Hello,

I run automation for a group of biosensor plants. We need an enclosed, floor-standing printing machine that puts tiny drops of reagent on glass slides without touching them. Our own staff will build and service it, 25 machines a year across our sites. The aim is €60,000 each for parts and assembly.

One run should take at least 120 slides (ISO 8037-1, 75 × 25 × 1 mm) and one source microplate (ANSI/SLAS, 127.76 × 85.48 mm, wells on a 9 mm grid). It prints four liquids at once, in drops under 500 pl, and has to wash its nozzles and check their drops. The water lines work at up to 2 bar. Spots must repeat within 5 µm during a run. Both horizontal axes are to be rated for 3 m/s, and the vertical axis has to carry a 1.5 kg print head.

Runs are often part full, and slides must not shift. House vacuum gives 40 l/min. Operators load standing, with the slides 1,000 to 1,300 mm above the floor. The screen and keyboard should be at the machine.

The machine rolls through a door 1,000 mm wide and 2,000 mm high, with screen and keyboard taken off. It then stands in a bay 2,500 mm long, where nothing may rise above 2,300 mm in use. Floor loading limits it to 500 kg. The room is kept at 20 to 24 °C.

Supply is a double socket on a 230 V, 16 A circuit, with a draw of 1,300 W at most. Electrical safety follows IEC 60204-1. Opening the enclosure must stop all motion, and a leak must not reach the mains electrics.

Regards,
Head of Automation

---

**What the brief asks of the axes**

Slides set the travel. Five lanes of 28 give 140 places, at pitches of 28 mm along and 78 mm across. With plate, wash and drop check beside them, the head needs 970 mm in X and 400 mm in Y. Z needs 60 mm to clear a plate and still reach into its wells.

The hard cases are 3 m/s with micrometre repeatability, and the crash if a drive runs away.

**Moving the head, not the slides**

A fixed beam over a moving table is the usual alternative. A 400 mm deck that travels 400 mm sweeps 800 mm. Two 40 mm posts and castors that swing 57.5 mm out at front and rear bring that to 995 mm, in a 1,000 mm doorway, before any clearance. The source liquid would also be shaken. So the deck stands still and a beam travels over it, with a carriage along the beam.

**Reaching 3 m/s**

A ball screw of 20 mm lead would turn at 9,000 rev/min, while one of 17 mm root over 1,200 mm whips at about 1,800. A belt reaches the speed but stretches: 225 N over 500 mm, at an assumed stiffness of 1 MN per unit strain, gives 0.11 mm. Ironless linear motors with optical scales read to 0.1 µm avoid both.

- **X:** one motor gives 75 N, 225 N peak. Carriage and head are about 5.9 kg, so 225 / 5.9 = 38 m/s², and 3 m/s is reached in 0.12 m. At 15 V per m/s the motor generates 45 V of the 72 V supply.
- **Y:** about 38 kg moves. Two motors give 150 N, 450 N peak, so 450 / 38 = 11.8 m/s². Half the stroke allows √(2 × 11.8 × 0.2) = 2.17 m/s.

One Y motor at one side would have to drag the 32 kg beam assembly by its end: 32 × 11.8 × 0.594 = 224 N·m, or about 1.3 kN sideways on each of the four ball blocks, which stand 84 mm apart in pairs. Hence a motor under each end. Size 20 rails guide Y and size 15 rails X.

The beam is milled aluminium, 1,290 × 84 × 70 mm. At its windows the second moment is about 1.9 × 10⁶ mm⁴, so 60 N at mid-span bends it 0.02 mm. That is harmless to drops fired from 1 mm.

**Stopping a runaway beam**

A Y move that never brakes brings 450 N × 0.42 m = 189 J. With the carriage at one end, the nearer absorber takes an estimated 106 J of its 150 J emergency rating, at about 9 kN. Two 6 mm dowels carry 4.5 kN each in shear. The force acts 14 mm above the stop's foot and the screws sit 28 mm from its tipping edge, so each of two M6 screws holds 9 × 14 / 28 / 2 = 2.25 kN. At its rated speed X brings 5.9 × 3² / 2 = 27 J to an absorber good for 50 J. Its drive must be set to cut out at 3.3 m/s, or 32 J, since 72 V would allow 4.8 m/s and 68 J.

**A base within the mass limit**

Granite is the stable choice. A solid slab of 1,064 × 640 × 70 mm weighs 129 kg and needs an insert for every thread. The same size in aluminium, with twelve pockets 48 mm deep, weighs about 80 kg and is tapped directly. The extra 50 kg would use up the 500 kg limit, and the inserts cost money. Aluminium wins, at the price of more thermal growth. Side beams stand on milled ledges at the base's ends, and four rubber isolators carry the gantry.

**Holding one slide or 140**

Each slide lies against a fence and a divider, over a 14 × 56 mm suction pad fed by a 0.5 mm hole. With 139 places open, 40 l/min keeps about 0.8 kPa: 27.3 mm² × 36.5 m/s × 0.65 ≈ 39 l/min. On 742 mm² that is 0.6 N, 13 times a slide's weight. Plain grooves without throttles would lose the vacuum at the first empty places. The deck stands on three feet, so it can't rock.

**Four nozzles on the plate's grid**

Four glass capillaries with piezo tubes stand at 9 mm pitch; the bar has places for eight. The 80 µm orifice suggests drops of π/6 × 0.08³ mm³ = 268 pl. Each capillary sits in a turned brass sleeve held by sprung acetal jaws, so a struck tip can slide up. Ferrule fittings join the water lines, and four bought syringe pumps feed them.

Z has a ball screw of 2 mm lead. A 0.2 N·m motor gives 2π × 0.2 × 0.8 / 0.002 = 500 N against 15 N of head weight. That is ample; the power-off brake is there because a ball screw can run back.

**An enclosure that opens under the ceiling**

A front that lifts straight up by its 709 mm opening would reach 2,459 mm. A bent acrylic hood hinged on the roof opens 75° and peaks at 2.0 m. Its two 300 N gas struts give 600 × 0.127 = 76 N·m when open, against about 60 N·m from an estimated 15 kg. One alone gives 38 N·m and would let the hood fall, so the left one has a locking sleeve round its rod. With the hood open, the sleeve tips under the end of the gas tube, and a hand must push it straight before the hood comes down. The model shows it straight.

The frame is welded mainly from 40 mm square S235 tube, with 2 mm walls, or 4 mm where tapped. If the floor lets only two of the 250 kg castors carry, each takes 225 kg.

**Water above, mains below**

Putting the deck at standing height leaves room below for 19-inch pump and control units and a mains cabinet. The cabinet's top is welded tight and drains into a gutter round the door. Apart from two cords in side glands, cables leave through its back in a drip loop. The hole in the shelf above lies behind the cabinet, so a leak falls past it.

**Making 25 a year**

A €10,000 tool would add €400 to each machine of the first year, so no piece that we make is moulded or cast to shape. Tubes are sawn, sheets laser-cut and folded, precise parts milled, and sleeves, deck feet and guide posts turned. Rails, coils and most blocks are pushed against milled shoulders, which saves aligning each one. Motors, pumps, guides and chains are bought, so plant staff can replace them.

**Leads, assembly and service**

An 84 × 34 mm chain follows Y and a 32 × 28 mm chain follows X. Split glands clamp the lines between them. The gantry stands 100 mm left of centre to make room for the wide chain.

The frame is welded and coated first. The wired cabinet slides in with 5 mm to spare at the posts, and only then gets the shields over its air slots. Next the finished gantry, about 190 kg, comes through the front on four M12 eye bolts before hood and sill are fitted. Each rack unit draws out after four screws, but its leads must be made 400 mm longer than the model shows them.

**Check against the brief**

The model below doesn't yet have the hood lock, the temperature sensors, closed upper corners on the air slots' shields and a main switch at the right height. All four must be in it before release.

- **Slides and plate:** met, 140 places and one nest; all four tips reach every slide.
- **Four liquids, wash, drop check:** met. Drops of 268 pl and lines at 2 bar: to be tested.
- **5 µm repeatability:** missed until drift is corrected, and to be tested. Over 806 mm, aluminium grows 19 µm per kelvin, so drift in a run must stay below 5 / 19 = 0.26 K or be corrected. The room alone may drift 4 K, so beam, side beams, carriage and deck need temperature sensors from which the controller corrects. The way of their cables has to be worked out, since all twelve places in the Y chain are taken.
- **3 m/s:** met in X. Missed in Y: the motors are rated for it, but the stroke allows 2.2 m/s. Reaching 3 m/s in 0.2 m takes 38 × 3² / 0.4 = 855 N, or 2.6 kW, twice the power allowed. Would about 2 m/s do for the buyer?
- **1.5 kg head:** met, 500 N of drive against 15 N of weight.
- **Part loads on 40 l/min:** to be tested; the 0.8 kPa leaves out losses in the tubes and tees between the lanes.
- **Slide height:** met, 1,167 mm.
- **Door and bay:** met. With castors swung out it is 895 mm deep, provided that the monitor arm is unbolted too, since its keyboard tray stands about 0.5 m out in front. It is 1,761 mm high shut, 2.0 m open, and about 2.2 m long with the screen in its working position. Swung straight out, the arm would carry the keyboard tray to 2.6 m, past the bay's 2,500 mm. Stops in its hinges therefore let it swing outward by only 10° at the wall and 30° at the desk, which keeps it to 2.44 m.
- **Screen and keyboard:** met, on a bought swivelling arm at the left side.
- **Mass:** met, 450 kg, to be confirmed by weighing.
- **Power:** to be tested. Supplies and screen are rated 960 + 240 + 25 = 1,225 W before losses, or 1,200 / 0.9 + 25 = 1,358 W at an assumed 90% efficiency. X and Y at full force and speed together would need 675 + 976 W against a 1,440 W peak, so the controller limits all motors, heat in their coils included, to (1,300 − 25) × 0.9 − 240 = 907 W. The draw is then (907 + 240) / 0.9 + 25 = 1,299 W. That costs Y speed, and how much must be measured.
- **Stop on opening:** missed, and to be tested. Y needs 2.17 / 11.8 = 0.18 s plus relay time, the head comes within 75 mm of the front, and the hood has no guard lock. A hand at 1.6 m/s gets 288 mm in during those 0.18 s, so a lock must hold the hood shut until all axes stand. Its fit on a hood that gives with its seal, a safe signal that the axes stand, and its release when the mains fail have to be worked out.
- **IEC 60204-1:** missed at the main switch. Its knob sits 220 mm above the floor, where the standard asks for 600 to 1,900 mm, so the switch must move up. The rest is to be tested on the first machine.
- **Leaks:** to be tested. The two mains plugs share a shelf with the water bottle, so they lie on stands 40 mm high, with no hose above them. Five litres on the shelf's free 0.67 m² would be 7.5 mm deep. The cabinet has air slots in its sides, behind sheet shields. These are open below, but also at their upper corners, where the side walls end 6 to 14 mm under the roof. The corners must be closed, and the cabinet needs a spill test.
- **€60,000:** not costed; parts and assembly hours have to be priced before release. Tool-free parts, the aluminium base and bought modules serve it.

One more weak spot remains. The X rails need their holes within a 0.2 mm zone, which the supplier must confirm.

design.py (build123d, millimetres) builds the pieces and their assembly, and ends with product, the parts list, where each made piece names the folder of its shop programs. Its other words: bodies: what moves as one, the first standing still; joins: how the copies of a body hold; joints: a tree, each at 0 in the pose drawn; stops: copies that meet at the end of a range; loops: pins that close a linkage; couples: gears, screws, belts and cables; cables: drawn only; order: each copy with the way it comes from, and how far; show: about six seconds of the product at work; yearly: how many are made in a year; spec: the ratings, loads, sizes and flows of such a product; drives: what moves each axis; tools: tool points with their payload; unit: two parts of one bought reducer or screw. Part 1 of 6:

FILE: design.py
"""Enclosed Cartesian arrayer: a linear-motor gantry carries four piezo capillaries over a vacuum deck."""
import math
from collections import defaultdict

from build123d import *


CUT = Mode.SUBTRACT
UP, DOWN, LEFT, RIGHT, FRONT, BACK = (0, 0, 1), (0, 0, -1), (-1, 0, 0), (1, 0, 0), (0, -1, 0), (0, 1, 0)


def both(size, middle=0):
    return middle - size, middle + size


def row(count, pitch, middle=0):
    return [middle + (k - (count - 1) / 2) * pitch for k in range(count)]


def frame_at(origin, x_dir, z_dir):
    return Plane(origin, x_dir=x_dir, z_dir=z_dir).location


# ---------------------------------------------------------------- sizes

# Frame
WIDTH, DEPTH, HEIGHT = 1674, 780, 1750
TUBE, TUBE_WALL, TUBE_R = 40, 2, 4
TAPPED_WALL = 4                                # of the tubes that carry M4 threads
HALF = TUBE / 2
INNER = WIDTH / 2 - TUBE                       # the posts' inner faces
POST_X, REAR_Y = INNER + HALF, DEPTH - HALF
CASTOR_H, FOOT_T = 110, 12
BOTTOM_Z, RACK_Z, SILL_Z = 180, 765, 1030      # tops of the three rails
SLOPE, SLOPE_RUN = 45, 240
KNEE_Z = HEIGHT - SLOPE_RUN
MITRE_TAN = math.tan(math.radians(SLOPE / 2))
MITRE = HALF * MITRE_TAN
BAY, BAY_H = 484, SILL_Z - TUBE - RACK_Z
PUMP_X = INNER - BAY / 2
CONTROL_X = PUMP_X - BAY - TUBE
RACK_POST_X = [x - BAY / 2 - HALF for x in (CONTROL_X, PUMP_X)]
MULLION_X = 65                                 # cabinet post and rear mullion
MULLION_D, REAR_SET = 20, 6                    # with the rear frames set back, it clears the beam when it runs into its rear buffers
SHEET, SHELF_X = 2, 810
WALL_X = 815
FLOOR_Z = SILL_Z + SHEET
REAR_BORDER, REAR_T, REAR_PANEL_T = 25, 4, 1.5
REAR_SPANS = (-INNER, MULLION_X - HALF), (MULLION_X + HALF, INNER)
REAR_H = HEIGHT - TUBE - SILL_Z
SILL_FRONT, SILL_APRON, SILL_LIP_Y, SILL_LIP_X, SILL_LIP_H = -14, 38, 40, 754, 48
SEAL_H, SEAL_SQUEEZE = 10, 2.5
DUCT, DUCT_D = (640, 560), 60                  # cable way through the floor of the work chamber
SHELF_DUCT = (DUCT[0], 705)                    # and through the rack shelf, behind the cabinet, so that a leak falls past it
DRAIN, DRAIN_D = (-776, 700), 24
SENSOR_AT, HOSE_PORT = (540, 1606), (120, 950)
PANEL_HOLE = 22.5                              # IEC 60947-5-1 hole for 22 mm devices

# Hood; its origin lies on the hinge axis, and its sizes are those of the shut hood
HINGE_Y, HINGE_RISE, HOOD_OPEN = 320, 6, 75
HINGE_Z, HINGE_X, HINGE_HOLES = HEIGHT + HINGE_RISE, row(3, 650), (12, 22)
PANE_T, PANE_R, PANE_X = 6, 30, 794
PANE_HOLE, WASHER_T = 5.5, 0.8                 # the acrylic grows 0.5 more than its rail in 15 K
HOOD_FOOT, HOOD_KNEE = FLOOR_Z + SHEET + SEAL_H - SEAL_SQUEEZE - HINGE_Z, KNEE_Z - HINGE_Z
HOOD_RIDGE = SLOPE_RUN - HINGE_Y
RIB_X, RIB_T, RIB_DEPTH, RIB_END = 761, 12, 35, -664
RIB_MID = RIB_X + RIB_T / 2
HINGE_SEAL = 16                                # the shut hood squeezes it to 12
SIDE_SEAL_W, SIDE_SEAL_T, SIDE_SEAL_LAP = 15, 2, 2   # lips under the pane's edges, which the frame bends aside
KEY_SIZE, KEY_GAP, KEY_HOLES = (24, 23.5, 21), 0.5, (4.5, 13)   # the hood switch's target, and its screws from the pane
HOOD_RAIL = 30, 10
BAR_DEPTH, BAR_H, BAR_X = 40, 25, 808
STRUT_X, STRUT_FOOT, STRUT_HEAD = 781, (70, 1445), (-98, -86)
STRUT_TUBE, STRUT_PIN = 215, 16
LUG_T = 8

# Gantry base; its origin is the middle of its top
GANTRY_X, GANTRY_Y, BASE_Z = -100, 410, 1132
BASE_L, BASE_W, BASE_T = 1064, 640, 70
BASE_CELL, BASE_CELL_DEPTH, BASE_RIB = (190, 170), 48, 22
ISOLATOR_AT, ISOLATOR_H, PAD, PAD_T = (500, 280), 20, 60, 10
SIDE_W, SIDE_RISE, SIDE_BOLT_Z = 130, 18, -64
LEDGE_W, LEDGE_H = 15, 10                                      # the side beams stand on it
LIFT_THREAD = 12, 21                                           # for four ISO 3266 eye bolts M12, taken out after lifting
LIFT_POINTS = [(x, way * y) for x, y in ((-500, 245), (503, 227)) for way in both(1)]   # each has a radius of 28 to turn in
DATUM_W, DATUM_H, Z_DATUM_H = 6, 3, 1.5                        # shoulders that rails, blocks and coils are pushed against
Y_RAIL_W, X_RAIL_W, Z_RAIL_W, Y_BLOCK_W, X_BLOCK_W = 20, 15, 12, 44, 34
Y_SCALE_U, Y_TRACK_U, Y_RAIL_U, Y_SWITCH_U = 9, 62, 100, 8     # from the side beam's inner face
Y_RAIL_L, Y_TRACK_L, Y_SCALE_L, Y_BLOCK_PITCH = 600, 560, 460, 84
Y_GUIDE_H, X_GUIDE_H, Z_GUIDE_H = 30, 24, 13                   # guide sizes 20, 15 and 12
SADDLE_Y, SADDLE_L, SADDLE_T = 345, 162, 18
SADDLE_NOTCH, TONGUE_Y = 24, 58                                # the lowered head runs into the notch when it meets an X buffer
Y_RANGE, X_RANGE, Z_RANGE = (-135, 265), (0, 970), (-35, 25)

# Linear motors, from the coil's mounting face
COIL_L, COIL_W, COIL_HEAD, TRACK_FOOT, MAGNET_PITCH = 150, 22, 14, 67, 30
TRACK_SLOT = COIL_W + 0.1
READ_HEAD, READ_HOLES = 14, 14
# A move that doesn't brake brings the beam 450 N x 0.42 m = 189 J. With the carriage at one end the nearer Y buffer takes 106 J of its 150, at 9 kN.
# The carriage brings 27 J at 3 m/s into one X buffer of 50 J
STOP_W, STOP_T, STOP_H = 34, 20, 30
BUFFER_D, BUFFER_PITCH, BUFFER_Z, BUFFER_L, BUFFER_STROKE, BUFFER_CAP = 14, 1.5, 19, 50, 12, 4
Y_STOP_W, Y_STOP_T, Y_STOP_H, Y_STOP_U, Y_STOP_HOLES = 44, 36, 27, 27, 15   # the saddles and the lowered head pass over them
Y_BUFFER_D, Y_BUFFER_Z, Y_BUFFER_L, Y_BUFFER_STROKE, Y_BUFFER_CAP = 20, 14, 55, 15, 5
STRIKER_W, STRIKER_Z, Y_STRIKER_W, Y_STRIKER_Z, STRIKER_Y = 18, 12, 20, 6, 25   # the lugs under the slides that meet the buffers
POST_W, POST_T, POST_H, POST_U, POST_Y = 32, 15, 42, 112, 304  # under the live camera
LIVE_T, LIVE_BEND, LIVE_WING, LIVE_Z = 4, -18, 62, (60, 140)   # its plate, whose wing is bent toward the stations
LIVE_PAN, LIVE_TILT, LIVE_AT = 30, 15, (-48, 82)               # a field of 85 x 69 degrees takes in the three stations and every slide
SWITCH_W, SWITCH_T, SWITCH_H, SWITCH_GAP = 24, 14, 22, 2       # the slides pass over the switches' tops
TRIP, OVERRUN = 2, 4                                           # from a range's end to the limit switch, and to the buffer

# Beam and carriage; their origins lie on the beam's upper front edge
BEAM_Y, BEAM_L, BEAM_W, BEAM_H = 340, 1290, 84, 70
BEAM_Z = BASE_Z + SIDE_RISE + Y_GUIDE_H + SADDLE_T + BEAM_H
BEAM_BOLT_X, BEAM_BOLT_Y, BEAM_MID = BASE_L / 2 + Y_RAIL_U, 27, BEAM_W / 2
BEAM_SLOT = 9                                                  # for the left dowel, which takes up the error in the rails' span
WINDOWS, WINDOW, WINDOW_Z, WINDOW_DEPTH = row(10, 116), 92, (-60, -22), 24
X_RAIL_L, X_TRACK_L, X_SCALE_L, X_SCALE_Z = 1170, 1140, 1080, -9
X_TRACK_HOLE = 5.1                                             # wide for M4: the slot guides the track, and the holes take up its errors of pitch
X_RAIL_Y, X_BLOCK_PITCH = both(30, BEAM_MID), 110
CARRIAGE_X, CARRIAGE_L, CARRIAGE_T = -585, 170, 14
COIL_LEAD_X, COIL_LEAD_D = -40, 20                             # passes the coil's plug of 18 x 7
CARRIAGE_TOP = X_GUIDE_H + CARRIAGE_T
EAR_X, EAR_Y = 108, 24                                         # the ears that trip the X switches
UPSTAND_X, UPSTAND_T, UPSTAND_TOP = 34, 12, 84
TOWER_X, TOWER_Y, TOWER_TOP, TOWER_T = (33, 105), (42, 130), 222, 4
JUNCTION, JUNCTION_SOCKETS = (66, 130), row(6, 11, 130)
TOWER_HOLE, TOWER_HOLE_D = (82, 106), 14
TOWER_PORT, TOWER_PORT_D, GUIDE_X, GUIDE_Y, GUIDE_H, GUIDE_T = (100, 130), 26, 84, (60, 112), 66, 8.5
CAMERA_ARM_T, CAMERA_ARM_Z = 8, (12, 56)

# Z drive, in the carriage's coordinates
Z_BODY_Y, Z_BODY_X, Z_BODY_Z = (-28, -16), (-45, 82), (-58, 145)
Z_RAIL_X, Z_RAIL_L, Z_RAIL_MID, Z_BLOCK_Z = -20, 135, 11.5, both(19, 16)
SCREW_X, SCREW_Y, SCREW_D, JOURNAL_D, LEAD = 22, -48, 8, 6, 2
BEARING_BLOCK_W, BEARING_BLOCK_FRONT = 36, -64
Z_FOOT_Z, Z_THRUST_Z, Z_SWITCH_Z = (-19, -7), (82, 100), 90    # the two blocks stop the nut 2 and 4 beyond its range
FOOT_BEARING, THRUST_BEARING = (15, 5), (17, 6)                # outside and width of a 696 and a 706
BEARING_NIP, BEARING_FLOAT = 0.3, 1                            # the thrust pair stands so far out of its seat; room under the foot bearing
NUT_Z, NUT_D, NUT_HOLES = (37, 53), 14, 10.5
Z_SADDLE_Z, MOTOR_PLATE_T, COUPLING_Z = (-21, 53), 8, (112, 138)
MOTOR_Z, MOTOR_HOLES, MOTOR_PILOT = Z_BODY_Z[1] + MOTOR_PLATE_T, 15.5, 22   # NEMA 17 face

# Head, in the carriage's coordinates
SLIDE_X, SLIDE_Y, SLIDE_Z = 43, (-82, -72), (-52, 207)
HOLDER_BAR_Y, HOLDER_BAR_TOP, HOLDER_BAR_BOLT_Z = -96, -8, -16
TIP_PITCH, TIP_Y, TIP_Z = 9, -110, -80
TIP_X, TIP_PLACES = row(4, TIP_PITCH), row(8, TIP_PITCH)
HOLDER_W, HOLDER_D, HOLDER_H, HOLDER_Z, HOLDER_BACK = 8.8, 18, 18, -54, HOLDER_BAR_Y - TIP_Y
HOLDER_TAB_T, HOLDER_TAB_H, HOLDER_SCREW_Z = 5, 31, 25
HOLDER_KEY, HOLDER_KEY_Z, HOLDER_KEY_T = (6, 16), 12, 2        # sets each holder's place, height and plumb on the bar
HOLDER_KEY_PLAY = 0.08                                         # comes off the key; the drop camera teaches each tip's offset
HOLDER_SLOT, HOLDER_NOTCH = 2.5, (6, 3, 5, -1.5)               # notch: length, width, height, floor
SLEEVE_D, SLEEVE_SEAT, SLEEVE_BORE, SLEEVE_Z, GRIP_D = 4.58, 4.5, 3, (-3, 32), 7.5
NECK_D, NECK_Z, HOLDER_R = 4, (0, 2), 1                        # the sleeve's neck above its collar; the jaws' lower corners
PIEZO_Z, LEAD_HOLE_Z, LEAD_HOLE_D, GLASS_HOLE = (-2, 21), 19.8, 1.8, 1.2
PORT_D, PORT_Z, PORT_THREAD, TIP_NUT_TOP = 5, 24, 6, 40        # flat-bottomed port M5 for a flangeless fitting
GLASS_L = 54
COVER_T, COVER_FRONT, COVER_Z, COVER_WINDOW = 1.5, -130, (-54, 130), (22, -32, 20)
HEAD_BOARD, HEAD_BOARD_Z, HEAD_BOARD_HOLES, SPACER = (76, 64), 88, (33, 27), 5
HEAD_INLET, TIP_PLUGS = (0, 25), [(x, -25) for x in TIP_X]     # plugs on the head board
TUBE_BAR_Y, TUBE_BAR_T, UNION_X, UNION_Y = -112, 16, row(4, 16, -8), -100
PLUG_Z = 154

# Cable chains: width, height, link pitch, joints in the half turn, links in the lower and in the upper run
Y_CHAIN_SIZE, X_CHAIN_SIZE = (84, 34, 31, 12, 6, 5), (32, 28, 26, 6, 37, 2)
Y_TRAY_Z, Y_CHAIN_X, Y_LOOP_Y, X_TRAY_Z, X_CHAIN_Y, X_LOOP_X = 1106, 682, 245, -6, 94, -533
TROUGH_X, TROUGH_FOOT, TROUGH_TOP, TROUGH_PLAY, X_FENCE_T = (-590, 600), -36, 20, (1, 2), 1.5   # tray and fence guide the X chain's lower run
WAY_L, WAY_SIDE, WAY_WALL, WAY_Z, WAY_SLOT, WAY_PITCH = 1140, 25, 1.5, -52, 8, 20   # wiring duct on the beam's back
WAY_BEAD = 0.5   # along its walls, for the lid to snap over
WAY_FIXINGS, WAY_FIXING = [(x, 0) for x in row(5, 250)], (8, 4.5)   # oblong holes in its floor, which take up the errors of pitch and let the PVC grow
LINE_GLAND_Y, LINE_GLAND_Z, LINE_D, LINE_PITCH = 109, (18, -46), 6, 7.5   # in the Y bracket: to the X chain, and to the wiring duct
LINE_HOLES = [(0, 0), *((LINE_PITCH * math.sin(a), LINE_PITCH * math.cos(a)) for a in (math.radians(60 * k) for k in range(6)))]
CLIP_AT, CLIP_R, CLIP_TAB, CLIP_T = (18, -6), 4.5, 11, 1.5   # holds the right Y motor's cable
CHAIN_PIN, CHAIN_WALL, CHAIN_PLAY = 8, 3, 0.2
CHAIN_END_L, CHAIN_END_FLOOR, CHAIN_END_GAP, BRACKET_T = 19, 6, 2, 3
LINK_BACK, LINK_SWING = 2, 32

# Deck and stations, in the base's coordinates
DECK_AT, DECK_L, DECK_W, DECK_T, DECK_FOOT = (52, -110), 844, 400, 28, 6
LANES, STRIP_L, STRIP_W, STRIP_T, LANE_DEPTH = row(5, 78), 806, 76, 3, 2
LANE_PLAY = 0.6, 0.3                                           # round a bonded strip, along and across
SLIDE_PITCH, FENCE_W, FENCE_H, DIVIDER_Y = 28, 1.5, 0.7, (-30, 24)   # places of 26.5 x 76.5 for ISO 8037-1 slides, 1 thick
SUCTION, SUCTION_DEPTH, THROTTLE_D = (14, 56), 0.3, 0.5
VACUUM_W, VACUUM_DEPTH, VACUUM_PORT_Z, SLIDE_PLACES = 8, 14, 19, row(28, SLIDE_PITCH)
SOURCE_AT, SOURCE, SOURCE_H = (-417, -244), (92, 140), 36
NEST_H, NEST_PLAY, NEST_LEAD, FINGER_GAP = 4, 0.2, 2, 40
MICROPLATE = 85.48, 127.76                                     # ANSI/SLAS 1 footprint
WASH_AT, WASH, WASH_H = (-485, -180), (42, 70), 38
WASH_INLET, WASH_OUTLET = (9, 12), (9, 31)                     # the outlet sets the water level
DROP_AT, DROP_T, CAMERA_SIDE, CAMERA_L, LENS_L = (-460, -20), 10, 29, 42, 30
C_MOUNT = 25.4                                                 # lens thread 1"-32

# Rack units; their origins are the middles of their fronts
RACK_W, RACK_H, RACK_T, RACK_HOLES = 482.6, 221.5, 3, (232.5, 73)   # IEC 60297, 5 U
RACK_STRIP, RACK_SLOT = (16, 10), (10.3, 6.8)
STRIP_PROUD = 1   # the fronts lie on the strips ahead of the welded posts, whose errors the slots take up
CASE_X, CASE_Z, CASE_D, CASE_T, CASE_LIP = 220, 107, 300, 1.5, 20
STOP_BUTTON_AT, WASH_PUMP_AT, TWIN_AT = (0, 40), (0, -44), (160, -2)
LAMP_X, PORT_X, LAMP_Z, HANDLE_AT = row(3, 40, 120), row(3, 42, -118), 66, (208, 56)
PUMP_HANDLE_Z, SPARE_SLOT = -20, ((86, 32), (180, 3))
PIEZO_BOARD, PIEZO_BOARD_HOLES, PIEZO_BOARD_AT, STANDOFF_H = (160, 100), (75, 45), (120, 190), 8
PIEZO_PLUGS = {"supply": (-63, 42), "bus": (-48, 42), "strobe": (-32, 42), "head": (40, 42), "wash": (-64, -42), "drain": (-53, -42), "converter": (-36, -42)}
PUMP_PANEL, PUMP_PITCH, VALVE_Z, SYRINGE_STROKE = (181, 80), 44, 40, 30
PUMP_PLACES, TUBE_SLOT, CASE_PORT = row(8, PUMP_PITCH)[:4], (-88, 83.5), (150, 20)
CASE_PORT_D, DRAIN_PUMP_AT = 40, (-420, 425)

# Cabinet; its origin is the middle of the shell's lower front edge
CABINET_X, CABINET_Y, CABINET_HALF, CABINET_D, CABINET_H = 441, 22, 351, 600, 537   # 5 clear of the welded posts, 6 under the rail
CABINET_PORT, MOUNT_TOP = (DUCT[0] - CABINET_X, 494), 458
RETURN, DOOR_FOOT, DOOR_DEPTH, MOUNT_Y, TOP_SUNK = 22, 76, 20, 576, 4
COLLAR_Y, COLLAR_Z = -15.8, (86, 511)   # round the opening: a gutter that leads drips to the sides
GASKET_W, GASKET_T, GASKET_GRIP = 8, 6, 4   # on the collar's edge; the door squeezes it by 1.8
DOOR_AXIS, DOOR_HINGE_Z = (CABINET_HALF - 10, -13), (130, 450)
LATCH_AT, LATCH_THROW, ISOLATOR_SWITCH_AT = (-281, 303), 25, (248, 38)
DIN_Z, DIN_X, DIN_L, DRIVE_X, DRIVE_Z = (380, 150), -130, 380, row(4, 56, 200), 360
FAN_AT, GLAND_AT, GLAND_D = (400, 300), [(y, 50) for y in row(2, 50, 355)], 32
SHIELD_HALF, SHIELD_D, SHIELD_Z, SHIELD_SCREW_Z = 64, 35, (-80, 58, 66, 88), 77   # over the air slots: foot, eave, ridge and top; its mouth is as wide as the slots together
DRIVE_PLUG_Z, EARTH_BOSS = row(4, 36), 8
DIN_SIZES = {"Motion controller": (120, 110, 90, 10), "Safety relay": (45, 100, 115, 8), "Contactor": (45, 70, 95, 4), "Breaker": (36, 86, 72, 2),   # width, height, depth, poles
             "Mains filter": (45, 100, 80, 3), "Control supply": (60, 125, 120, 5), "Drive supply": (110, 125, 150, 7), "Terminals": (62, 56, 50, 10),
             "Earth terminals": (37, 56, 50, 6), "End clamp": (10, 50, 40, 1)}

# Monitor arm
ARM_FOOT, ARM_HEAD, DESK_TURN, ARM_BACKING_T = (-942, 110, 970), (-1187, -54, 1120), 28, 8
SCREEN, SCREEN_X, SCREEN_Z, COLUMN_X, KEYBOARD = (420, 336), 8, 330, -14, (470, 160)

# Metric screws: pitch, clearance hole, counterbore, cap head, button head and its height, key
METRIC = {3: (0.5, 3.4, 6.5, 5.5, 5.7, 1.65, 2.5), 4: (0.7, 4.5, 8, 7, 7.6, 2.2, 3), 5: (0.8, 5.5, 10, 8.5, 9.5, 2.75, 4),
          6: (1, 6.6, 11, 10, 10.5, 3.3, 5), 8: (1.25, 9, 14, 13, 14, 4.4, 6), 10: (1.5, 11, 18, 16, 17.5, 5.5, 8), 12: (1.75,)}
CLINCH = {3: (4.2, 6.3, 1.5), 4: (5.4, 7.9, 2), 6: (8.7, 11, 4)}   # shank, body, height
DRILL_POINT, LEAD_IN, PRESS, SLIP = 140, 0.5, -0.02, 0.02

# ---------------------------------------------------------------- places

HOOD = Pos(0, HINGE_Y, HINGE_Z) * Rot(-HOOD_OPEN, 0, 0)
BASE = Pos(GANTRY_X, GANTRY_Y, BASE_Z)
SIDES = [BASE * Rot(0, 0, turn) * Pos(BASE_L / 2, 0, SIDE_RISE) for turn in (180, 0)]
SADDLES = [Pos(0, SADDLE_Y - GANTRY_Y, Y_GUIDE_H) * side for side in SIDES]
BEAM = Pos(GANTRY_X, BEAM_Y, BEAM_Z)
CARRIAGE = Pos(CARRIAGE_X, BEAM_Y, BEAM_Z)
ALONG_X = Rot(0, 0, -90)
Y_RAILS = [side * Pos(Y_RAIL_U, 0, 0) for side in SIDES]
X_RAILS = [BEAM * Pos(0, y, 0) * ALONG_X for y in X_RAIL_Y]
Z_RAIL = CARRIAGE * Pos(Z_RAIL_X, Z_BODY_Y[0], Z_RAIL_MID) * Rot(90, 0, 0)
Y_BLOCKS = [saddle * Pos(Y_RAIL_U, y, 0) for saddle in SADDLES for y in row(2, Y_BLOCK_PITCH)]
X_BLOCKS = [CARRIAGE * Pos(x, y, X_GUIDE_H) * ALONG_X for y in X_RAIL_Y for x in row(2, X_BLOCK_PITCH)]
Z_BLOCKS = [CARRIAGE * Pos(Z_RAIL_X, Z_BODY_Y[0] - Z_GUIDE_H, z) * Rot(90, 0, 0) for z in Z_BLOCK_Z]
Y_TRACKS = [side * Pos(Y_TRACK_U, 0, Y_GUIDE_H) for side in SIDES]
X_TRACK = BEAM * Pos(0, BEAM_MID, X_GUIDE_H) * ALONG_X
COILS = [*(saddle * Pos(Y_TRACK_U, 0, 0) for saddle in SADDLES), CARRIAGE * Pos(0, BEAM_MID, X_GUIDE_H) * ALONG_X]
READ_HEADS = [*(saddle * Pos(Y_SCALE_U, 0, -READ_HEAD) for saddle in SADDLES),
              CARRIAGE * frame_at((Z_RAIL_X, Z_BODY_Y[1], X_SCALE_Z), UP, FRONT)]
Y_REACH, X_REACH = ((high - low) / 2 for low, high in (Y_RANGE, X_RANGE))
Y_STOP_AT, X_STOP_AT = Y_REACH + STRIKER_Y + OVERRUN + Y_BUFFER_L, X_REACH + CARRIAGE_L / 2 + OVERRUN + BUFFER_L
Y_SWITCH_AT, X_SWITCH_AT = Y_REACH + TONGUE_Y + TRIP, X_REACH + EAR_X + TRIP
Y_STOPS = [side * Pos(Y_STOP_U, 0, 0) * Rot(0, 0, turn) * Pos(0, Y_STOP_AT, 0) for side in SIDES for turn in (0, 180)]
STOPS = [BEAM * Pos(0, BEAM_MID, 0) * Rot(0, 0, turn) * Pos(0, X_STOP_AT, 0) for turn in (90, -90)]
Y_BUFFERS, BUFFERS = ([stop * Pos(0, 0, z) * Rot(90, 0, 0) for stop in stops] for stops, z in ((Y_STOPS, Y_BUFFER_Z), (STOPS, BUFFER_Z)))
SWITCHES = [*(side * Pos(Y_SWITCH_U, y, 0) * ALONG_X for side in SIDES for y in both(Y_SWITCH_AT)),
            *(BEAM * Pos(x, X_RAIL_Y[0] + 1, 0) * ALONG_X for x in both(X_SWITCH_AT)),
            CARRIAGE * Pos(Z_RAIL_X, Z_BODY_Y[0], Z_SWITCH_Z) * Rot(90, 0, 0)]
SLOT_CAPS = [side * Pos(Y_TRACK_U, 0, 0) * Rot(0, 0, turn) * Pos(0, BASE_W / 2, 0) for side in SIDES for turn in (0, 180)]
SPINDLE = CARRIAGE * Pos(SCREW_X, SCREW_Y, 0)
HEAD_BOARD_AT = CARRIAGE * Pos(0, SLIDE_Y[0] - SPACER, HEAD_BOARD_Z) * Rot(90, 0, 0)
HOLDERS = [CARRIAGE * Pos(x, TIP_Y, HOLDER_Z) for x in TIP_X]
DECK, SOURCE_HOLDER, WASH_STATION, DROP_STATION = (BASE * Pos(*DECK_AT, DECK_FOOT), BASE * Pos(*SOURCE_AT), BASE * Pos(*WASH_AT), BASE * Pos(*DROP_AT))
LIVE_POST = SIDES[0] * Pos(POST_U, POST_Y, 0)
LIVE_PLATE, WING = LIVE_POST * Pos(0, POST_T, 0), Pos(LIVE_BEND, 0, 0) * Rot(0, 0, LIVE_PAN)
CAMERAS = [DROP_STATION * frame_at((0, 50, DROP_T), RIGHT, BACK),
           CARRIAGE * frame_at((Z_BODY_X[1], TIP_Y, 10), FRONT, UP),   # in line with the tips, so that it sees all that they print
           LIVE_PLATE * WING * Pos(LIVE_AT[0], 0, LIVE_AT[1]) * Rot(0, -LIVE_TILT, 0) * frame_at((0, 0, 0), DOWN, RIGHT)]


class Chain:
    """An energy chain that rolls with an axis. Its links count from the fixed end; `at` lies under the loop's first pin."""

    def __init__(self, axis, base, at, stroke, size):
        self.axis, self.base, self.at = axis, base, at
        self.width, self.height, self.pitch, self.turn, self.lower, upper = size
        self.most, self.count = 180 / self.turn, self.lower + self.turn - 1 + upper
        self.rise = self.pitch / math.tan(math.radians(self.most / 2))
        self.moving = range(int(self.lower - stroke[1] / 2 / self.pitch), self.count)
        self.foot = at * Pos((self.lower + 1) * self.pitch, 0, self.height / 2) * Rot(0, 180, 0)
        self.links = [self.foot * Pos(self.pitch, 0, 0)]
        for k in range(1, self.count):
            self.links.append(self.links[-1] * Pos(self.pitch, 0, 0) * Rot(0, self.bend(k), 0))
        self.end = at * Pos(upper * self.pitch, 0, self.rise)

    def bend(self, k, travel=0):
        """The angle at link k's pin: the loop advances half as far as the axis."""
        first = self.lower - travel / 2 / self.pitch
        return self.most * max(0, min(k + 1, first + self.turn) - max(k, first))

    def body(self, k):
        return f"{self.axis} link {k + 1}" if k in self.moving else self.base

    def angles(self, before, travel):
        """The links that lie in the tray, or that enter or leave the loop between two places of the axis."""
        return {self.body(k): round(self.bend(k, travel) - self.bend(k), 2) for k in self.moving
                if k < self.lower - travel / 2 / self.pitch or abs(self.bend(k, travel) - self.bend(k, before)) > 0.01}

    def swing(self, k):
        """The tray keeps the first moving link from turning back."""
        return -LINK_BACK * (k > self.moving[0]) - self.bend(k), LINK_SWING - self.bend(k)


Y_CHAIN = Chain("y", "frame", Pos(Y_CHAIN_X, Y_LOOP_Y, Y_TRAY_Z) * Rot(0, 0, 90), Y_RANGE, Y_CHAIN_SIZE)
X_CHAIN = Chain("x", "beam", BEAM * Pos(X_LOOP_X, X_CHAIN_Y, X_TRAY_Z), X_RANGE, X_CHAIN_SIZE)
CHAINS = Y_CHAIN, X_CHAIN
Y_CHAIN_END = Y_CHAIN.end * Pos(0, Y_CHAIN.width / 2, -CHAIN_END_FLOOR - CHAIN_END_GAP) * Rot(0, 0, -90)
BRACKET_X = BEAM_L / 2 + BRACKET_T
LINE_GLANDS = [BEAM * frame_at((BRACKET_X, LINE_GLAND_Y, z), BACK, RIGHT) for z in LINE_GLAND_Z]
CLIP, WAY = BEAM * Pos(BRACKET_X + CLIP_R, *CLIP_AT), BEAM * Pos(0, BEAM_W, WAY_Z)
RACK_MID = RACK_Z + SHEET / 2 + BAY_H / 2
CONTROL, PUMP_UNIT = (Pos(x, -STRIP_PROUD - RACK_T, RACK_MID) for x in (CONTROL_X, PUMP_X))
RACKS = [CONTROL, PUMP_UNIT]
RACK_STRIPS = [rack * Pos(0, RACK_T, 0) * Rot(0, turn, 0) * Pos(BAY / 2, 0, 0) for rack in RACKS for turn in (0, 180)]
PUMPS = [PUMP_UNIT * Pos(x, 0, 0) for x in PUMP_PLACES]
CASE_FLOOR = -CASE_Z + CASE_T
PIEZO_AT = CONTROL * Pos(*PIEZO_BOARD_AT, -CASE_Z + STANDOFF_H)
CONVERTER, DRAIN_PUMP = CONTROL * Pos(-30, 200, CASE_FLOOR), Pos(*DRAIN_PUMP_AT, RACK_Z + SHEET)
CABINET = Pos(CABINET_X, CABINET_Y, BOTTOM_Z + SHEET)
MOUNT = CABINET * Pos(0, MOUNT_Y, 0)
DIN_RAILS = [MOUNT * Pos(DIN_X, 0, z) for z in DIN_Z]
DRIVES = [MOUNT * Pos(x, 0, DRIVE_Z) for x in DRIVE_X]
COMPUTER = MOUNT * Pos(200, 0, 130)
ON_DOOR, ON_KICK_PLATE, ON_FRAME, ON_PLATE, ON_BASE, ON_CASE, ON_HINGE_RAIL, ON_HOOD = range(8)   # the first three have a welded boss
EARTH_POINTS = [   # each lug points along its y axis
    CABINET * frame_at((300, SHEET - CABINET_Y + EARTH_BOSS, 470), RIGHT, BACK), CABINET * frame_at((150, EARTH_BOSS, 50), DOWN, BACK),
    Pos(690, 680, FLOOR_Z + EARTH_BOSS) * Rot(0, 0, 180), MOUNT * frame_at((-250, 0, 44), RIGHT, FRONT),
    BASE * frame_at((400, BASE_W / 2, -BASE_T / 2), RIGHT, BACK), CONTROL * frame_at((60, RACK_T + CASE_D - CASE_T, -60), RIGHT, FRONT),
    frame_at((-748, HINGE_Y + HINGE_RISE + HALF, HEIGHT - TUBE), BACK, DOWN), HOOD * frame_at((-700, -HINGE_HOLES[1], -HINGE_RISE - PANE_T - HOOD_RAIL[1]), FRONT, DOWN)]
LATCH = CABINET * Pos(LATCH_AT[0], -CABINET_Y, LATCH_AT[1])
MAIN_SWITCH = CABINET * Pos(ISOLATOR_SWITCH_AT[0], -SHEET, ISOLATOR_SWITCH_AT[1])
FAN = CABINET * frame_at((-CABINET_HALF + SHEET, *FAN_AT), BACK, RIGHT)
SHIELDS = [CABINET * Pos(way * CABINET_HALF, *FAN_AT) * Rot(0, 0, turn) for way, turn in ((-1, 180), (1, 0))]
GLANDS = [CABINET * frame_at((-CABINET_HALF, *at), BACK, LEFT) for at in GLAND_AT]
SHELVES = [Pos(0, DEPTH / 2, z) for z in (BOTTOM_Z, RACK_Z, SILL_Z)]
WALLS = [Pos(x, 0, SILL_Z) for x in (-WALL_X - SHEET, WALL_X)]
SKIRTS = [Pos(x, 0, RACK_Z) for x in (-WALL_X - SHEET, WALL_X)]
REARS = [Pos(sum(span) / 2, REAR_Y + REAR_SET, SILL_Z + REAR_H / 2) for span in REAR_SPANS]
SILL = Pos(0, 0, FLOOR_Z)
SILL_RAIL, HINGE_RAIL = Pos(-INNER, HALF, SILL_Z - HALF), Pos(-INNER, HINGE_Y + HINGE_RISE + HALF, HEIGHT - HALF)
PADS = [Pos(GANTRY_X + x, GANTRY_Y + y, FLOOR_Z) for x in both(ISOLATOR_AT[0]) for y in both(ISOLATOR_AT[1])]
ISOLATORS = [pad * Pos(0, 0, PAD_T) for pad in PADS]
CASTORS = [Pos(x, y, CASTOR_H) * Rot(0, 0, turn) for x, y, turn in ((-POST_X, HALF, 240), (POST_X, HALF, 270), (-POST_X, REAR_Y, 270), (POST_X, REAR_Y, 270))]
WHEEL_AT, WHEEL_R = Pos(46, 0, 31.5 - CASTOR_H), 31.5
HINGES = [Pos(x, HINGE_Y, HINGE_Z) for x in HINGE_X]
STRUT_TOP = tuple((HOOD * Pos(0, *STRUT_HEAD)).position)[1:]
STRUT_L = math.dist(STRUT_FOOT, STRUT_TOP)
STRUT_WAY = (0, *((b - a) / STRUT_L for a, b in zip(STRUT_FOOT, STRUT_TOP)))
STRUTS = [frame_at((x, *STRUT_FOOT), RIGHT, STRUT_WAY) for x in both(STRUT_X)]
STRUT_PINS = [*(frame_at((s * (STRUT_X + STRUT_PIN / 2), *STRUT_FOOT), BACK, (-s, 0, 0)) for s in (-1, 1)),
              *(frame_at((s * (RIB_X + RIB_T), *STRUT_TOP), BACK, (s, 0, 0)) for s in (-1, 1))]
AIR = Pos(WALL_X, 120, 1220)
HOSE_CLIP = AIR * Pos(-95, 0, -40)
HOOD_SWITCH = Pos(RIB_MID, 46, FLOOR_Z)   # 4 from its target on the shut hood, and 9.5 with the seal unsqueezed
SWITCH_KEY = HOOD * Pos(RIB_MID, PANE_T - HINGE_Y, RIB_END)
ARM_MOUNT = Pos(*ARM_FOOT)
ARM_REACH = math.dist(ARM_FOOT[:2], ARM_HEAD[:2])
ARM = ARM_MOUNT * Rot(0, 0, math.degrees(math.atan2(ARM_HEAD[1] - ARM_FOOT[1], ARM_HEAD[0] - ARM_FOOT[0])))
DESK = Pos(*ARM_HEAD) * Rot(0, 0, DESK_TURN)
SHELF_TOP = BOTTOM_Z + SHEET


def on_panel(x, z):
    """A device in the control unit's front, its z axis toward the operator."""
    return CONTROL * Pos(x, 0, z) * Rot(90, 0, 0)


LAMPS, PORTS = [on_panel(x, LAMP_Z) for x in LAMP_X], [on_panel(x, LAMP_Z) for x in PORT_X]
STOP_BUTTON, TWIN, WASH_PUMP = on_panel(*STOP_BUTTON_AT), on_panel(*TWIN_AT), on_panel(*WASH_PUMP_AT)
SENSOR = frame_at((-WALL_X, *SENSOR_AT), BACK, RIGHT)
RING_NUTS = [*(at * Pos(0, 0, -RACK_T) for at in (*LAMPS, TWIN, STOP_BUTTON)), SENSOR * Pos(0, 0, -SHEET)]
GLAND_NUTS = [gland * Pos(0, 0, -t) for glands, t in ((GLANDS, SHEET), (LINE_GLANDS, BRACKET_T)) for gland in glands]

# ---------------------------------------------------------------- features

AXES = {"x": (Plane.YZ, 1, RIGHT), "y": (Plane.XZ, -1, BACK), "z": (Plane.XY, 1, UP)}


def push(sketch, axis, span, mode):
    plane, sign, way = AXES[axis]
    extrude(plane.offset(sign * min(span)) * sketch, amount=max(span) - min(span), dir=way, mode=mode)


def prism(axis, span, corners, mode=Mode.ADD):
    """An outline through corners (u, v) or (u, v, radius), extruded along an axis."""
    with BuildSketch() as outline:
        Polygon(*[corner[:2] for corner in corners], align=None)
        for u, v, *radius in corners:
            if radius and radius[0]:
                fillet(outline.vertices().sort_by_distance((u, v))[0], radius[0])
    push(outline.sketch, axis, span, mode)


def pads(axis, span, centres, size, r=0, mode=Mode.ADD):
    """A pattern of rectangles with corner radius r, extruded along an axis."""
    with BuildSketch() as pattern:
        with Locations(*centres):
            if not r:
                Rectangle(*size)
            elif r < min(size) / 2:
                RectangleRounded(*size, r)
            else:
                SlotOverall(max(size), min(size), rotation=90 * (size[1] > size[0]))
    push(pattern.sketch, axis, span, mode)


def block(x, y, z, r=0, axis="z", mode=Mode.ADD):
    spans = {"x": x, "y": y, "z": z}
    across = [span for name, span in spans.items() if name != axis]
    pads(axis, spans[axis], [tuple(sum(s) / 2 for s in across)], [abs(s[1] - s[0]) for s in across], r, mode)


def rods(axis, span, d, centres=((0, 0),), mode=Mode.ADD):
    with BuildSketch() as pattern:
        with Locations(*centres):
            Circle(d / 2)
    push(pattern.sketch, axis, span, mode)


def holes(axis, span, d, centres=((0, 0),)):
    rods(axis, span, d, centres, CUT)


def grid(us, vs):
    return [(u, v) for u in us for v in vs]


def turned(corners, at=(Location(),), mode=Mode.ADD):
    """A profile (r, z) revolved about the z axis of each place."""
    solid = Solid.revolve(Face(Wire.make_polygon([(r, 0, z) for r, z in corners])), 360, Axis.Z)
    add([place * solid for place in at], mode=mode)


def folded(axis, span, path, t, r=None):
    """Sheet of thickness t, left of a path and bent at its corners with inside radius r."""
    r, near, far = r or t, [], []
    ways = [(Vector(b) - Vector(a)).normalized() for a, b in zip(path, path[1:])]
    for k, point in enumerate(path):
        before, after = ways[max(k - 1, 0)], ways[min(k, len(ways) - 1)]
        turn = before.cross(after).Z
        out = Vector(0, 0, 1).cross(before + after) * (t / (1 + before.dot(after)))
        radii = (0, 0) if abs(turn) < 1e-9 else (r + t, r) if turn > 0 else (r, r + t)
        near.append((*point, radii[0]))
        far.append((point[0] + out.X, point[1] + out.Y, radii[1]))
    prism(axis, span, near + far[::-1])


def point_of(d):
    return d / 2 / math.tan(math.radians(DRILL_POINT / 2))


def tapped_profile(d, top, engaged):
    """A blind thread that runs two pitches past the screw, and its pilot two more."""
    pitch = METRIC[d][0]
    thread, core = top - engaged - 2 * pitch, (d - pitch) / 2
    end = thread - 2 * pitch
    return [(0, top), (d / 2, top), (d / 2, thread), (core, thread), (core, end), (0, end - point_of(2 * core))]


def seat_profile(d, depth, top=0):
    """A bearing seat with its lead-in."""
    return [(0, top), (d / 2 + LEAD_IN, top), (d / 2, top - LEAD_IN), (d / 2, top - depth), (0, top - depth)]


STOCK = defaultdict(list)   # the places of all copies of each standard part


def stock(piece, places):
    first = len(STOCK[piece])
    STOCK[piece] += places
    return [f"{piece}-{first + k + 1}" for k in range(len(places))]


class Pattern:
    """Points in the coordinates of each place in `at`, with the way that a fastener goes in there."""

    washers = ()

    def __init__(self, piece, way, points, at):
        self.at = at if isinstance(at, list) else [at]
        self.own = [Plane(point, z_dir=-Vector(way)).location for point in points]
        self.places = [place * own for place in self.at for own in self.own]
        self.names = stock(piece, self.places)

    def seen(self, at, only):
        """The places as a piece sees them: one that stands at `at`, or else at the pattern's own origin."""
        if at is None:
            return self.own
        return [at.inverse() * self.at[k] * own for k in only or range(len(self.at)) for own in self.own]

    def of(self, *ks):
        return [(self.names[i], self.places[i]) for k in ks or range(len(self.at)) for i in range(k * len(self.own), (k + 1) * len(self.own))]


class Screws(Pattern):
    """Like screws: the points where their heads bear, and the grip from there to the tapped face."""

    def __init__(self, size, way, grip, points, at=Location(), washers=False):
        if washers:
            points, grip = [Vector(point) - Vector(way).normalized() * WASHER_T for point in points], grip + WASHER_T
        super().__init__(size, way, points, at)
        self.d, self.length = map(int, size.split("M")[-1].split("x"))
        self.grip = grip
        under = [place * Pos(0, 0, -WASHER_T) for place in self.places]
        self.washers = list(zip(stock(f"Washer M{self.d}", under), under)) if washers else []

    def clear(self, at=None, only=(), sunk=0, d=None):
        hole, bore = (d or METRIC[self.d][1]) / 2, METRIC[self.d][2] / 2
        mouth = [(0, sunk), (bore, sunk), (bore, 0)] if sunk else [(0, 0)]
        turned([*mouth, (hole, 0), (hole, -self.grip), (0, -self.grip)], self.seen(at, only), CUT)

    def tap(self, at=None, only=(), through=0, d=None):
        r, end = (d or self.d) / 2, -self.grip - through
        plain = [(0, -self.grip), (r, -self.grip), (r, end), (0, end)]
        turned(plain if through else tapped_profile(self.d, -self.grip, self.length - self.grip), self.seen(at, only), CUT)

    def threads(self, depth, at=None, only=()):
        ends = [[list((place * Pos(0, 0, -self.grip - z)).position) for z in (0, depth)] for place in self.seen(at, only)]
        return [{"male": False, "d": self.d, "pitch": METRIC[self.d][0], "from": a, "to": b} for a, b in ends]

    def clinch(self, t, at=None, only=()):
        """The holes for the nuts' shanks."""
        self.tap(at, only, t, CLINCH[self.d][0])

    def nuts(self, t, *ks):
        """Self-clinching nuts behind a sheet of thickness t."""
        places = [place * Pos(0, 0, -self.grip - t) * Rot(180, 0, 0) for _, place in self.of(*ks)]
        return list(zip(stock(f"Clinch nut M{self.d}", places), places))


class Dowels(Pattern):
    """Dowel pins across a joint face: pressed into the piece that `way` points to, a slip fit in the other."""

    def __init__(self, d, length, way, points, at):
        super().__init__(f"Dowel {d}x{length}", way, points, at)
        self.d, self.length = d, length

    def ream(self, fit, at=None, only=(), through=0):
        d, depth = self.d + fit, self.length / 2 + 2
        end = [(d / 2, -through), (0, -through)] if through else [(d / 2, -depth), (0, -depth - point_of(d))]
        side = Rot(180 * (fit > 0), 0, 0)
        turned([(0, 0), (d / 2 + LEAD_IN, 0), (d / 2, -LEAD_IN), *end], [place * side for place in self.seen(at, only)], CUT)


def at_z(z, points):
    return [(x, y, z) for x, y in points]


def at_y(y, points):
    return [(x, y, z) for x, z in points]


def at_x(x, points):
    return [(x, y, z) for y, z in points]


# ---------------------------------------------------------------- fastenings

# The screws of the gantry, the Z locknut and the strut pins are set with medium threadlocker
SILL_SCREWS = Screws("Button M4x10", DOWN, 2 * SHEET, at_z(SHEET, grid(row(4, 480), [27])), SILL)
REAR_SCREWS = [Screws("Button M4x6", FRONT, REAR_PANEL_T, at_y(REAR_T + REAR_PANEL_T, grid(both((b - a - REAR_BORDER) / 2 - 3), row(3, 280))), at)
               for (a, b), at in zip(REAR_SPANS, REARS)]
HINGE_SCREWS = Screws("Button M4x10", DOWN, 4, at_z(4 - HINGE_RISE, grid(both(HINGE_HOLES[0]), [HINGE_HOLES[1]])), HINGES)
LEAF_SCREWS = Screws("Button M4x20", DOWN, 4 + PANE_T, at_z(4 - HINGE_RISE, grid(both(HINGE_HOLES[0]), [-HINGE_HOLES[1]])), [HOOD * Pos(x, 0, 0) for x in HINGE_X])
HOOD_RAIL_SCREWS = Screws("Button M4x16", DOWN, PANE_T, at_z(-HINGE_RISE, grid(row(6, 227), [-HINGE_HOLES[1]])), HOOD, washers=True)
RIBS = [HOOD * Pos(x, 0, 0) for x in both(RIB_MID)]
RIB_SCREWS = Screws("Button M4x16", BACK, PANE_T, at_y(-HINGE_Y, grid([0], row(3, 149, -494))), RIBS, washers=True)
LAP_SCREWS = Screws("Button M4x25", DOWN, PANE_T + HOOD_RAIL[1], [(0, -HINGE_HOLES[1], -HINGE_RISE)], RIBS, washers=True)
SLOPE_SCREWS = Screws("Button M4x16", (0, 1, -1), PANE_T, [(0, -HINGE_Y + s, HOOD_KNEE + s) for s in both(60, SLOPE_RUN / 2)], RIBS, washers=True)
BAR_SCREWS = Screws("Button M4x12", FRONT, PANE_T, at_y(PANE_T - HINGE_Y, grid(row(6, 296), [HOOD_FOOT + BAR_H / 2])), HOOD, washers=True)
PANE_SCREWS = HOOD_RAIL_SCREWS, LAP_SCREWS, RIB_SCREWS, SLOPE_SCREWS, BAR_SCREWS
KEY_SCREWS = Screws("Security M3x25", UP, 18, at_z(-18, grid([0], KEY_HOLES)), SWITCH_KEY)   # ISO 14119: no common tool takes the target off
HOOD_SWITCH_SCREWS = Screws("Screw M4x12", DOWN, 8, at_z(8, grid([0], (22, 36))), HOOD_SWITCH)
AIR_SCREWS = Screws("Button M4x10", FRONT, SHEET, at_y(SHEET, grid([-56], (-30, 40))), AIR)
ARM_SCREWS = Screws("Screw M8x20", LEFT, ARM_BACKING_T + SHEET, at_x(ARM_BACKING_T - WALL_X - ARM_FOOT[0], grid(both(30), row(3, 52, -125))), ARM_MOUNT)
SCREEN_SCREWS = Screws("Button M4x12", FRONT, 4, at_y(-76, grid(both(50, SCREEN_X), both(50, SCREEN_Z))), DESK)   # VESA 100

ISOLATOR_SCREWS = Screws("Screw M8x30", DOWN, 22, [(0, 0, ISOLATOR_H + 22)], ISOLATORS)
SIDE_SCREWS = Screws("Screw M10x100", LEFT, 80, at_x(80, grid((*both(100), *both(240)), [SIDE_BOLT_Z])), SIDES)
Y_RAIL_SCREWS = Screws("Screw M5x20", DOWN, 9, at_z(9, grid([0], row(10, 60))), Y_RAILS)
# The X rails are ordered with their holes in a zone of 0.2; with the beam's threads in 0.28, cut in one set-up, the 0.5 round each screw is enough
X_RAIL_SCREWS = Screws("Screw M4x16", DOWN, 7, at_z(7, grid([0], row(20, 60))), X_RAILS)
Z_RAIL_SCREWS = Screws("Screw M3x10", DOWN, 3.5, at_z(3.5, grid([0], row(6, 25))), Z_RAIL)
Y_BLOCK_SCREWS = Screws("Screw M5x16", DOWN, 11, at_z(11, grid(both(16), both(18))), Y_BLOCKS)
X_BLOCK_SCREWS = Screws("Screw M4x12", DOWN, 7, at_z(7, grid(both(13), both(13))), X_BLOCKS)
Z_BLOCK_SCREWS = Screws("Screw M3x20", DOWN, 17, at_z(17, grid(both(10), both(7.5))), Z_BLOCKS)
Y_TRACK_SCREWS = Screws("Screw M5x30", UP, 24, at_z(-TRACK_FOOT - 24, grid([0], row(4, 140))), Y_TRACKS)
X_TRACK_SCREWS = Screws("Screw M4x25", UP, 19, at_z(-TRACK_FOOT - 19, grid([0], row(8, 150))), X_TRACK)

COIL_SCREWS = Screws("Screw M4x16", DOWN, 8, at_z(8, grid([0], row(4, 40))), COILS)
READ_SCREWS = Screws("Screw M3x12", DOWN, 7, at_z(7, grid([0], both(READ_HOLES))), READ_HEADS)
STOP_SCREWS = Screws("Screw M6x40", DOWN, STOP_H, at_z(STOP_H, grid(both(11.5), [7])), STOPS)
STOP_DOWELS = Dowels(6, 12, DOWN, [(0, STOP_T - 7, 0)], STOPS)
Y_STOP_SCREWS = Screws("Screw M6x30", DOWN, 20, at_z(20, grid(both(Y_STOP_HOLES), [8])), Y_STOPS)
Y_STOP_DOWELS = Dowels(6, 20, DOWN, at_z(0, grid(both(Y_STOP_HOLES), [21])), Y_STOPS)
POST_SCREWS = Screws("Screw M4x40", DOWN, 32, at_z(32, grid(both(11), [POST_T / 2])), LIVE_POST)
SWITCH_SCREWS = Screws("Screw M3x20", DOWN, 14, at_z(14, grid(both(8), [0])), SWITCHES)
CAP_SCREWS = Screws("Button M3x8", FRONT, SHEET, at_y(SHEET, grid(both(19), [-9])), SLOT_CAPS)
BEAM_SCREWS = Screws("Screw M8x70", DOWN, 56, at_z(56 - BEAM_H, grid(both(BEAM_BOLT_X), both(BEAM_BOLT_Y, BEAM_MID))), BEAM)
BEAM_DOWELS = Dowels(6, 20, DOWN, [(0, BEAM_MID, -BEAM_H)], [BEAM * Pos(x, 0, 0) for x in both(BEAM_BOLT_X)])
Y_TRAY_SCREWS = Screws("Button M5x12", LEFT, BRACKET_T, at_x(SIDE_W + BRACKET_T, grid(row(3, 170, -145), [-24])), SIDES[1])
X_TRAY_SCREWS = Screws("Button M4x12", FRONT, SHEET + X_FENCE_T, at_y(BEAM_W + X_FENCE_T + SHEET, grid(row(7, 190, sum(TROUGH_X) / 2), [-26])), BEAM)
WAY_SCREWS = Screws("Button M4x8", FRONT, WAY_WALL, at_y(WAY_WALL, WAY_FIXINGS), WAY)
Y_BRACKET_SCREWS = Screws("Button M5x12", LEFT, BRACKET_T, at_x(BRACKET_X, grid((36, 56), (-44, -20))), BEAM)
CLIP_SCREWS = Screws("Button M4x8", LEFT, CLIP_T, [(CLIP_T - CLIP_R, 0, CLIP_TAB)], CLIP)
Y_CHAIN_SCREWS = Screws("Button M4x10", UP, CHAIN_WALL, at_z(Y_CHAIN.height / 2 - CHAIN_WALL, grid([-21], both(34, Y_CHAIN.width / 2))), Y_CHAIN.foot)
X_CHAIN_SCREWS = Screws("Button M4x8", UP, CHAIN_WALL, at_z(X_CHAIN.height / 2 - CHAIN_WALL, grid(both(6, -15), [X_CHAIN.width / 2])), X_CHAIN.foot)
Y_END_SCREWS = Screws("Button M4x8", UP, BRACKET_T, at_z(-BRACKET_T, grid(both(28), [CHAIN_END_L / 2])), Y_CHAIN_END)
X_END_SCREWS = Screws("Button M3x8", FRONT, TOWER_T, at_y(TOWER_Y[1] - X_CHAIN_Y, grid([46], both(7, X_CHAIN.height / 2))), X_CHAIN.end)

Z_BODY_SCREWS = Screws("Screw M5x20", FRONT, UPSTAND_T, at_y(Z_BODY_Y[1] + UPSTAND_T, grid(both(28), (48, 75))), CARRIAGE)
Z_BODY_DOWELS = Dowels(6, 12, FRONT, at_y(Z_BODY_Y[1], grid([0], (48, 75))), CARRIAGE)
Z_FOOT_SCREWS = Screws("Screw M4x16", FRONT, 7, at_y(Z_BODY_Y[0] + 7, grid(both(12, SCREW_X), [sum(Z_FOOT_Z) / 2])), CARRIAGE)
THRUST_SCREWS = Screws("Screw M4x16", FRONT, 7, at_y(Z_BODY_Y[0] + 7, grid(both(12, SCREW_X), [sum(Z_THRUST_Z) / 2])), CARRIAGE)
BEARING_CAP_T = 4
BEARING_CAP_SCREWS = Screws("Screw M3x10", DOWN, BEARING_CAP_T + BEARING_NIP, at_z(Z_THRUST_Z[1] + BEARING_CAP_T, grid(both(13), [-6])), SPINDLE)
NUT_SCREWS = Screws("Screw M3x10", UP, 4, at_z(NUT_Z[0] - 4, grid(both(NUT_HOLES), [0])), SPINDLE)
MOTOR_PLATE_SCREWS = Screws("Screw M4x16", DOWN, MOTOR_PLATE_T, at_z(MOTOR_Z, grid((-36, -10, 54), [sum(Z_BODY_Y) / 2])), CARRIAGE)
MOTOR_SCREWS = Screws("Screw M3x12", UP, MOTOR_PLATE_T, at_z(Z_BODY_Z[1], grid(both(MOTOR_HOLES), both(MOTOR_HOLES))), SPINDLE)
CAMERA_SCREWS = Screws("Screw M3x8", FRONT, 4, at_y(4, grid([0], (12, 32))), CAMERAS)
CAMERA_ARM_SCREWS = Screws("Screw M4x12", LEFT, 4, at_x(Z_BODY_X[1] + 4, grid([sum(Z_BODY_Y) / 2], both(14, sum(CAMERA_ARM_Z) / 2))), CARRIAGE)
SLIDE_SCREWS = Screws("Screw M4x12", BACK, 5, at_y(SLIDE_Y[1] - 5, [(Z_RAIL_X, -2), (Z_RAIL_X, 16), (Z_RAIL_X, 45), (SCREW_X, 45)]), CARRIAGE)
HOLDER_BAR_SCREWS = Screws("Screw M4x16", BACK, 8, at_y(SLIDE_Y[0] - 8, grid(both(32), [HOLDER_BAR_BOLT_Z])), CARRIAGE)
HOLDER_BAR_DOWELS = Dowels(6, 12, BACK, at_y(SLIDE_Y[0], grid(both(18), [HOLDER_BAR_BOLT_Z])), CARRIAGE)
HOLDER_SCREWS = Screws("Screw M3x12", BACK, HOLDER_TAB_T, [(0, HOLDER_BACK - HOLDER_TAB_T, HOLDER_SCREW_Z)], HOLDERS)
HEAD_BOARD_SCREWS = Screws("Screw M3x12", DOWN, 1.6 + SPACER, at_z(1.6, grid(both(HEAD_BOARD_HOLES[0]), both(HEAD_BOARD_HOLES[1]))), HEAD_BOARD_AT)
COVER_SCREWS = Screws("Button M3x8", LEFT, COVER_T, at_x(SLIDE_X + COVER_T, grid([0], (5, 100))), [CARRIAGE * Pos(0, sum(SLIDE_Y) / 2, 0) * Rot(0, 0, turn) for turn in (0, 180)])
TUBE_BAR_SCREWS = Screws("Screw M4x12", FRONT, 5, at_y(SLIDE_Y[0] + 5, grid(both(34), [SLIDE_Z[1] - TUBE_BAR_T / 2])), CARRIAGE)
PLUG_SCREWS = Screws("Screw M3x10", BACK, 3, at_y(SLIDE_Y[0] - 3, grid(both(31), [PLUG_Z])), CARRIAGE)
TOWER_SCREWS = Screws("Screw M4x12", DOWN, TOWER_T, at_z(CARRIAGE_TOP + TOWER_T, grid([55], (68, 84))), CARRIAGE)
JUNCTION_SCREWS = Screws("Button M3x10", LEFT, TOWER_T, at_x(TOWER_X[1], grid([JUNCTION[0]], both(30, JUNCTION[1]))), CARRIAGE)
GUIDE_FOOT_SCREWS = Screws("Button M4x12", UP, TOWER_T, at_z(TOWER_TOP - TOWER_T, grid([GUIDE_X], GUIDE_Y)), CARRIAGE)
GUIDE_SCREWS = Screws("Button M4x25", DOWN, 2 * GUIDE_T, at_z(TOWER_TOP + GUIDE_H + 2 * GUIDE_T, grid([GUIDE_X], GUIDE_Y)), CARRIAGE)

DECK_POINTS = [(-412.5, -156), (-412.5, 156), (412.5, 39)]
DECK_SCREWS = Screws("Screw M6x30", DOWN, 20, at_z(20 - DECK_FOOT, DECK_POINTS), DECK)
DECK_FRONT_SCREWS = Screws("Button M5x8", BACK, 0, at_y(-DECK_W / 2, grid(both(206), [7])), DECK)   # they take the stops of a carrier for microplates
SOURCE_SCREWS = Screws("Screw M5x30", DOWN, 22, at_z(22, grid([0], (10, 50))), SOURCE_HOLDER)
WASH_SCREWS = Screws("Screw M5x30", DOWN, 22, at_z(22, grid([-10], both(27))), WASH_STATION)
DROP_SCREWS = Screws("Screw M5x12", DOWN, 4, at_z(4, grid(both(22), (-20, 70))), DROP_STATION)
LIVE_SCREWS = Screws("Screw M3x10", FRONT, LIVE_T, at_y(LIVE_T, grid(both(4.5), [22])), LIVE_PLATE)

RACK_SCREWS = Screws("Button M6x12", BACK, RACK_T, at_y(0, grid(both(RACK_HOLES[0]), both(RACK_HOLES[1]))), RACKS)
TRAY_SCREWS = Screws("Button M4x8", BACK, RACK_T, at_y(0, grid(both(195), [12 - CASE_Z])), RACKS)
LID_SCREWS = Screws("Button M4x8", BACK, RACK_T, at_y(0, grid(row(3, 195), [CASE_Z - 12])), RACKS)
CASE_SCREWS = Screws("Button M4x6", LEFT, CASE_T, at_x(CASE_X, grid(both(100), [12 - CASE_Z])),
                     [rack * Pos(0, RACK_T + CASE_D / 2, 0) * Rot(0, 0, turn) for rack in RACKS for turn in (0, 180)])
HANDLES = [rack * Pos(x, 0, z) for rack, z in zip(RACKS, (0, PUMP_HANDLE_Z)) for x in both(HANDLE_AT[0])]
HANDLE_SCREWS = Screws("Button M4x10", FRONT, RACK_T, at_y(RACK_T, grid([0], both(HANDLE_AT[1]))), HANDLES)
WASH_PUMP_SCREWS = Screws("Button M3x8", UP, RACK_T, at_z(-RACK_T, grid(both(25), [0])), WASH_PUMP)
PIEZO_SCREWS = Screws("Button M3x6", DOWN, 1.6, at_z(1.6, grid(both(PIEZO_BOARD_HOLES[0]), both(PIEZO_BOARD_HOLES[1]))), PIEZO_AT)
CONVERTER_SCREWS = Screws("Button M3x6", UP, CASE_T, at_z(-CASE_T, grid([0], both(35))), CONVERTER)
DRAIN_PUMP_SCREWS = Screws("Button M3x6", UP, SHEET, at_z(-SHEET, grid([0], both(35))), DRAIN_PUMP)
PUMP_PANEL_SCREWS = Screws("Button M3x6", BACK, RACK_T, at_y(-RACK_T, grid(both(PUMP_PANEL[0] - 6), both(PUMP_PANEL[1] - 6))), PUMP_UNIT)
PUMP_SCREWS = Screws("Button M3x8", BACK, RACK_T, at_y(-RACK_T, [(15, -54), (-15, 59)]), PUMPS)
